Subject: Shaft collars for our bench positioning rigs

Hello,

We build small positioning rigs for laboratories. Each has plain round steel shafts, 14 mm diameter, tolerance h9. We need a shaft collar: a ring that slides along the shaft, is fixed where the user wants it, and then acts as a shoulder or end stop. We expect to use 50,000 a year.

Users move these stops often, say 100 times in a rig's life. Carriages later run over the same stretch of shaft, so fixing a collar must not mark it. One end of every shaft is free, and the collar should slide on from there by hand. The shafts are kept clean and dry.

A carriage can push on the stop with 400 N along the shaft. We want it to take twice that before it slips. The stop face should be true to the bore within 0.1 mm when the collar is fixed.

Space is tight. The collar may take up 12 mm of shaft length, and since some shafts turn, nothing on it may swing outside a 40 mm circle. Other parts can sit against both faces, so users must reach it from the side. They have ordinary hex keys from 2.5 to 5 mm and a small torque wrench. Many collars ride on moving axes, so please keep each one to 20 g.

The rigs stand indoors, in plain view, and are handled with bare hands. The collars should not corrode or leave grey smudges. They should arrive ready to fit, with nothing loose in the bag.

We are aiming for a purchase price of 2.50 euros each at this volume.

Regards,
Purchasing, laboratory rigs

**Design reasoning**

**What the stop has to do**

The collar must hold 400 N along a 14 h9 shaft and not slip below 800 N. I use 500 N as the working thrust. The shaft may measure 13.957 to 14.000 mm. With an H8 bore (14.000 to 14.027 mm) the play is 0 to 0.07 mm, so the collar should slide on by hand, but it must close by up to 0.07 mm before it grips.

The shaft must stay unmarked, so the grip has to be friction spread over a large area.

**Gripping without a dent**

| Layout | At the brief's limits | Verdict |
|---|---|---|
| Solid ring with a set screw | 800 N at friction 0.15 on two contacts needs 800 / (2 × 0.15) = 2.7 kN. On the 2.5 mm flat tip of an M4 set screw that is about 540 MPa | Cheapest, but it dents the shaft |
| Two halves with two screws | About 19.5 g, just inside the limit; can be fitted mid-shaft | Second screw, second set of holes and a matched pair; the free shaft end makes this unnecessary |
| One ring, slit once, with one screw | 19 g; grips round the bore | Chosen |

The price aim settles the last two: one machined piece and one bought screw.

**Light enough to ride on an axis**

The ring has about 6.3 cm³ of metal. In steel that is 49 g, well over twice the limit. A steel ring 10 mm wide and cut down to 18 g would have a wall under 5 mm, with almost nothing left beside a 4.5 mm screw hole. In aluminium 6061-T6 the ring weighs 6.3 × 2.70 = 17.0 g, and the screw adds about 2 g.

A moulded plastic ring would be lighter and cheap at 50,000 a year. But plastic creeps under a standing screw load, and a thread used 100 times would want a metal insert. Die-cast aluminium would still need its bore, holes and slit machined, and the usual high-silicon casting alloys anodise dark and uneven.

**Fitting the screw into the wall**

The screw lies across the slit, square to the shaft, so the key comes from the side. I choose an M4 × 12 socket cap screw, which takes a 3 mm key.

- An M3 could reach the same tension, but its 5.5 mm head would put that load on a bearing circle about a fifth shorter. The seat is already the most heavily worked spot.
- An M5 has an 8.5 mm head. In a 10 mm wide ring that leaves less than 0.75 mm of wall to each face. A 12 mm ring would weigh about 20 g before its screw, and so break the limit.

The ring is 33 mm outside and 10 mm wide, with a 9.5 mm wall. The screw's axis is 11 mm from the shaft's axis. At the slit, the 4.5 mm clearance hole then has 1.8 mm of metal on the bore side and 3.2 mm on the rim side, which thins to 2.9 mm just under the screw's seat. The counterbore's inner corner comes to 1.05 mm from the bore. The 7.5 mm counterbore leaves 1.25 mm to each face, and 0.85 mm at the rim's 0.4 mm chamfers.

The whole screw must lie inside the rim when tight. On a higher seat in a 30 mm rim the head would stand 2.3 mm proud, and the screw's crest about 0.2 mm. On a turning shaft they could catch a hand or sleeve, and the brief names no guard. Here the seated head's corner reaches 16.2 mm from the shaft's axis, 0.3 mm inside the rim, and the crest stays 1.0 mm inside at full torque. Sinking the head deeper still would thin the jaw beneath it, which is 2.7 mm thick.

**From 2 N m to grip**

The seat is flat. The jaw tilts a little as it closes, so I let the head bear at the edge of its face, at a radius of 3.3 mm. With friction of 0.15:

- Screw tension: 2000 N mm / (0.11 + 0.31 + 0.50 mm) = 2.17 kN, for the thread's lead, thread friction and head friction. The screw's proof load is 8.5 kN.
- Lever: the hinge's middle is 23.5 mm from the screw and 12.5 mm from the shaft's centre, so each half presses with 2.17 × 23.5 / 12.5 = 4.1 kN.
- Bore pressure: 4100 / (14 × 9.2) = 32 MPa, far below what marks a steel shaft.
- Grip, worst case: I estimate that an 8 mm wall would take 400 N of screw tension to close onto the smallest shaft. Stiffness goes with the cube of the wall, so this ring takes 400 × (9.5 / 8)³ = 670 N. If the halves then touch only along two lines, grip is 2 × 0.15 × 1.50 × 23.5 / 12.5 = 0.85 kN. A ring that wraps the shaft evenly holds more.
- Grip before the seat beds in: the tilted jaw meets the head at its inner edge, only 20.2 mm from the hinge. If all the load stays there, the worst case falls to 2 × 0.15 × (2.17 × 20.2 - 0.67 × 23.5) / 12.5 = 0.67 kN, short of the need. At 2.3 N m it would be 0.83 kN, but that is above the limit I set for the seat. So the seat must be cut at a tilt of just under 1°, to lie square to the screw once the jaw has closed on the smallest shaft; this isn't in the model yet. Even then 0.85 kN is only 6% over the need and rests on my estimate of the closing force, which has to be worked out first.
- Why the seat is flat: on the 118° cone that a drill leaves, the same torque gives only 1.96 kN of tension, and the worst-case grip falls to 0.73 kN, short of the need.

**Where the ring bends**

The slit is 1.6 mm wide. Opposite it, a groove of the same width, 1.5 mm deep, thins the wall to 8 mm and makes a hinge where the bending is greatest. Closing at 670 N gives 670 × 23.5 / (10 × 8² / 6) = 148 MPa there, before the rise at the groove's corners. Yield is about 240 MPa. The corner stress over 100 closings still has to be worked out.

From seated to tight the screw advances π × 0.07 + 0.08 = 0.3 mm, with the 0.08 mm an allowance for give in the parts. About 1.2 mm of slit remains at its outer end, so the jaws never meet and the shaft takes the load.

**A thread that is used 100 times**

The screw is free in the upper jaw and threaded into the lower. When seated it reaches 7.7 mm into the thread, about 1.9 diameters, including its tip chamfer. Over 7.2 mm of full thread the nominal shear is 2170 / (π × 4 × 7.2) = 24 MPa. The clearance drill's point leaves a conical lead-in at the thread's mouth.

**Making 50,000 a year**

| Piece | Material | Process | What it asks of the shape |
|---|---|---|---|
| Collar | Aluminium 6061-T6, matte, clear anodised | Turned from bar in one chucking, then drilled, slit and tapped; tumbled and anodised | Bar just over 33 mm; one saw width for slit and groove; through holes |
| Clamp screw | Steel, class 12.9, blackened | Bought, ISO 4762 M4 × 12 | A stock length that ends inside the rim |

Turning the bore and both faces in one chucking keeps them true to each other. The rim slopes about 42° at the screw's axis, where a drill would wander, so an end mill cuts the whole counterbore and leaves its seat flat for the drills that follow. The holes are drilled while the ring is still whole and stiff.

One saw then cuts the slit and runs on across the bore into the far wall for the groove. Tapping comes last and clears the saw's burr from the thread. Tumbling media of 4 mm enter the bore but cannot lodge in the slit. The bore is cut with room for the anodic layer, so H8 applies to the finished part.

**Putting it together**

1. Wash chips out of the slit and thread.
2. Gauge the bore and thread.
3. Drop the lightly oiled screw through the counterbore and across the slit.
4. Run it into the lower jaw and leave it slack, so the ring is not bent.
5. Bag the collar with its screw fitted.

**Check against the brief**

| Target | Verdict |
|---|---|
| Slides on a 14 h9 shaft by hand | To be tested at the tight end, where the play is zero; elsewhere it is up to 0.07 mm |
| 400 N, no slip below 800 N | Open until the seat is tilted and the closing force worked out, then to be tested: for the smallest shaft, at friction 0.15, 0.85 kN worked out with the head bearing evenly, but 0.67 kN, short of the need, if it bears only at its inner edge |
| No marks on the shaft | To be tested: 32 MPa mean pressure |
| Face true within 0.1 mm when fixed | To be tested |
| 12 mm of shaft length | Met: 10 mm |
| 40 mm swing circle | Met: 33 mm, seated or with the screw one turn slack |
| 20 g | Met: 19 g |
| Hex key from the side | Met: 3 mm key |
| 100 resets | To be tested: thread and seat wear, and the hinge once its corner stress is known |
| No corrosion or smudges | To be tested: anodised ring, blackened and oiled screw |
| Nothing loose | Met: screw fitted |
| 2.50 euros | Not costed; served by one machined piece, a standard screw, one chucking and one saw |

Trade-off I accept:

- The 33 mm rim weighs about 3 g more than a 30 mm one and takes more of the screw's tension to close, but it keeps the screw inside.

Open before release:

- The jaw tilts by just under 1° as it closes, so the head bears first at one edge. It will bed through the anodic layer at first tightening, and I expect local yielding at 3 N m, so 2 N m is the limit. The tilted seat is meant to cure this on the smallest shaft; on the largest the head will then bear first at its outer edge, which doesn't lessen the grip but keeps the 2 N m limit.
- The closing force and the stress at the groove's corners have to be worked out.
- Tightened without a shaft, the hinge reaches yield at about 1.0 N m and the ring stays bent. It needs a stop in the slit, or a warning printed on the bag if the buyer agrees to that.
- The ring is not balanced. I have to ask the buyer how fast the shafts turn.

design.py (build123d, millimetres) builds the pieces and their assembly, and ends with product, the parts list, where each made piece names the folder of its shop programs. Its other words: bodies: what moves as one, the first standing still; joints: a tree, each at 0 in the pose drawn; holds_by: the pair that keeps a setting, or hand, or load; followers: pushed along until they touch; order: each copy with the way it comes from, and how far; show: about six seconds of the product at work; stands: false if it is held, hung or bolted down; mounted: what a wall, door or bench holds; comes_out: pulls right out; part_of: the larger machine; limbs: a latch, tab or flap that bends as part of its piece; yearly: how many are made in a year; spec: the ratings, loads, sizes and flows of such a product.

FILE: design.py
"""One-piece clamping shaft collar, 14 x 33 x 10, with an M4 clamp screw."""
from math import cos, degrees, pi, radians, sin, tan

from build123d import *


# Ring: axis along Y, slit toward -X
OUTER_D = 33  # the tightened screw stays inside it
BORE_D = 14  # ISO 286 H8, slides on a plain shaft 14 h9
PLAY = 0.07  # the largest H8 bore on the smallest h9 shaft
WIDTH = 10
CHAMFER = 0.4  # rim and bore
SLIT = 1.6  # one saw cuts the slit and the hinge groove
GROOVE_DEPTH = 1.5
GROOVE_X = BORE_D / 2 + GROOVE_DEPTH

# Screw hole: upright, square to the slit
SCREW_X = -11
COUNTERBORE_D = 7.5
SEAT_Z = 3.5  # flat, as the end mill leaves it
DRILL_POINT = 118
CLEARANCE_D = 4.5  # ISO 273 medium, through the upper jaw
THREAD_D = 4  # ISO 261 M4, 6H in the lower jaw
PITCH = 0.7

# Clamp screw: ISO 4762 M4 x 12
SCREW_LENGTH = 12  # 1.9 d of thread engaged when seated
TIP_CHAMFER = 0.45
HEAD_D = 7
HEAD_HEIGHT = 4
TOP_ROUND = 0.4
UNDER_ROUND = 0.2  # leaves the ISO 4762 bearing face of 6.53 or more
SOCKET_AF = 3  # takes an ISO 2936 hex key
SOCKET_DEPTH = 2.2
SOCKET_MOUTH_D = 3.6
KNURL_COUNT = 40
KNURL_DEPTH = 0.1
KNURL_START = 0.8

# Assembly: the ring upright, with the screw one turn slack
AXIS_Z = OUTER_D / 2
SLACK = 360
SOCKET_TURN = 20
CONTACT_R = HEAD_D / 2 - UNDER_ROUND  # the edge of the head's flat face bears here as the jaw tilts
HEAD_Z = SEAT_Z + PITCH * SLACK / 360

# Motion: the screw's turns and the jaw's closing are in degrees
HINGE_X = (GROOVE_X + OUTER_D / 2) / 2
JAW_ARM = HINGE_X - SCREW_X - CONTACT_R
GIVE = 0.08  # of jaws, seat and screw at full torque
DRAW = pi * PLAY + GIVE  # the screw's advance from seated to tight, as the ring wraps the shaft
TIGHT = SLACK + 360 * DRAW / PITCH
JAW_CLOSE = degrees(DRAW / JAW_ARM)
GRIPPING = SLACK + 360 * PLAY * JAW_ARM / HINGE_X / PITCH  # the upper jaw has taken up the play
UNSCREWED = -11 * 360


def make_collar():
    with BuildPart() as collar:
        with BuildSketch(Plane.XZ):
            Circle(OUTER_D / 2)
            Circle(BORE_D / 2, mode=Mode.SUBTRACT)
        extrude(amount=WIDTH / 2, both=True)
        chamfer(collar.edges().filter_by(GeomType.CIRCLE), CHAMFER)

        # Counterbore with its flat seat, and the tapped hole right through
        with Locations((SCREW_X, 0, OUTER_D / 2)):
            CounterBoreHole(THREAD_D / 2, COUNTERBORE_D / 2, OUTER_D / 2 - SEAT_Z)
        # Clearance hole: the drill's point leaves a lead-in on the lower jaw
        with Locations((SCREW_X, 0, -SLIT / 2)):
            CounterSinkHole(THREAD_D / 2, CLEARANCE_D / 2, counter_sink_angle=DRILL_POINT)

        # Slit through one wall, and on into the other as the hinge groove
        with BuildSketch(Plane.XZ):
            with Locations((GROOVE_X, 0)):
                Rectangle(OUTER_D, SLIT, align=(Align.MAX, Align.CENTER))
        extrude(amount=WIDTH / 2, both=True, mode=Mode.SUBTRACT)
    return collar.part


def make_clamp_screw():
    with BuildPart() as screw:
        with BuildSketch():
            Circle(HEAD_D / 2)
        extrude(amount=HEAD_HEIGHT)
        fillet(screw.edges().sort_by(Axis.Z)[-1], TOP_ROUND)
        fillet(screw.edges().sort_by(Axis.Z)[0], UNDER_ROUND)

        with BuildSketch():
            Circle(THREAD_D / 2)
        extrude(amount=-SCREW_LENGTH)
        chamfer(screw.edges().sort_by(Axis.Z)[0], TIP_CHAMFER)

        # Hexagon socket with a countersunk mouth
        with BuildSketch(Plane.XY.offset(HEAD_HEIGHT)):
            RegularPolygon(SOCKET_AF / 2, 6, major_radius=False)
        extrude(amount=-SOCKET_DEPTH, mode=Mode.SUBTRACT)
        with Locations((0, 0, HEAD_HEIGHT)):
            CounterSinkHole(SOCKET_AF / 4, SOCKET_MOUTH_D / 2, SOCKET_DEPTH, DRILL_POINT)

        # Straight knurl
        with BuildSketch(Plane.XY.offset(KNURL_START)):
            with PolarLocations(HEAD_D / 2, KNURL_COUNT):
                RegularPolygon(KNURL_DEPTH, 4)
        extrude(amount=HEAD_HEIGHT, mode=Mode.SUBTRACT)
    return screw.part


if __name__ == "__main__":
    collar = make_collar()
    clamp_screw = make_clamp_screw()
    assembly = Compound(children=[
        Location((0, 0, AXIS_Z)) * collar,  # Collar-1
        Location((SCREW_X, 0, AXIS_Z + HEAD_Z), (0, 0, SOCKET_TURN)) * clamp_screw,  # Clamp screw-1
    ])

product = {
    "name": "One-piece clamping shaft collar",
    "yearly": 50000,
    "pieces": {
        "Collar": {"folder": "collar", "material": "aluminium 6061-T6", "finish": "matte anodised aluminium"},
        "Clamp screw": {"bought": f"ISO4762 M{THREAD_D}x{SCREW_LENGTH}", "finish": "blackened steel"},
    },
    "bodies": {"ring": ["Collar-1"], "screw": ["Clamp screw-1"]},
    # The user's shaft ends the tightening; it is no piece of the product
    "joints": [{"name": "tighten", "type": "screw", "on": "ring", "moves": "screw",
                "at": [SCREW_X, 0, AXIS_Z], "axis": [0, 0, -1], "pitch": PITCH,
                "range": [UNSCREWED, TIGHT], "comes_out": True,
                "holds_by": ["Clamp screw-1", "Collar-1"]}],
    "limbs": [{"name": "jaw", "of": "Collar-1",
               "box": [[-OUTER_D, -WIDTH, 0], [OUTER_D, WIDTH, OUTER_D]],
               "at": [HINGE_X, 0, AXIS_Z], "axis": [0, -1, 0], "range": [0, JAW_CLOSE]}],
    "followers": [{"joint": "jaw", "between": ["jaw", "Clamp screw-1"], "toward": -1}],
    "order": [{"put": ["Collar-1"]},
              {"put": ["Clamp screw-1"], "from": [0, 0, 1], "travel": 2 * SCREW_LENGTH}],
    "show": [{"move": {"tighten": SLACK}, "seconds": 1.5},
             {"move": {"tighten": GRIPPING}, "seconds": 1},
             {"move": {"tighten": UNSCREWED / 2}, "seconds": 2},
             {"move": {"tighten": 0}, "seconds": 1.5}],
    # Nothing bolts it down: in use it grips a shaft by its bore
    "stands": False,
    "mounted": ["Collar-1"],
    "part_of": "shaft assembly",
    "spec": {"size": [OUTER_D, WIDTH, OUTER_D], "grams": 19,
             "mates": [["Collar-1", f"plain shaft {BORE_D} h9"], ["Clamp screw-1", f"hex key {SOCKET_AF}"]],
             # Tightening torque and working thrust
             "loads": [{"joint": "tighten", "newton_metres": 2},
                       {"on": "Collar-1", "newtons": 500, "way": [0, 1, 0]}]},
}
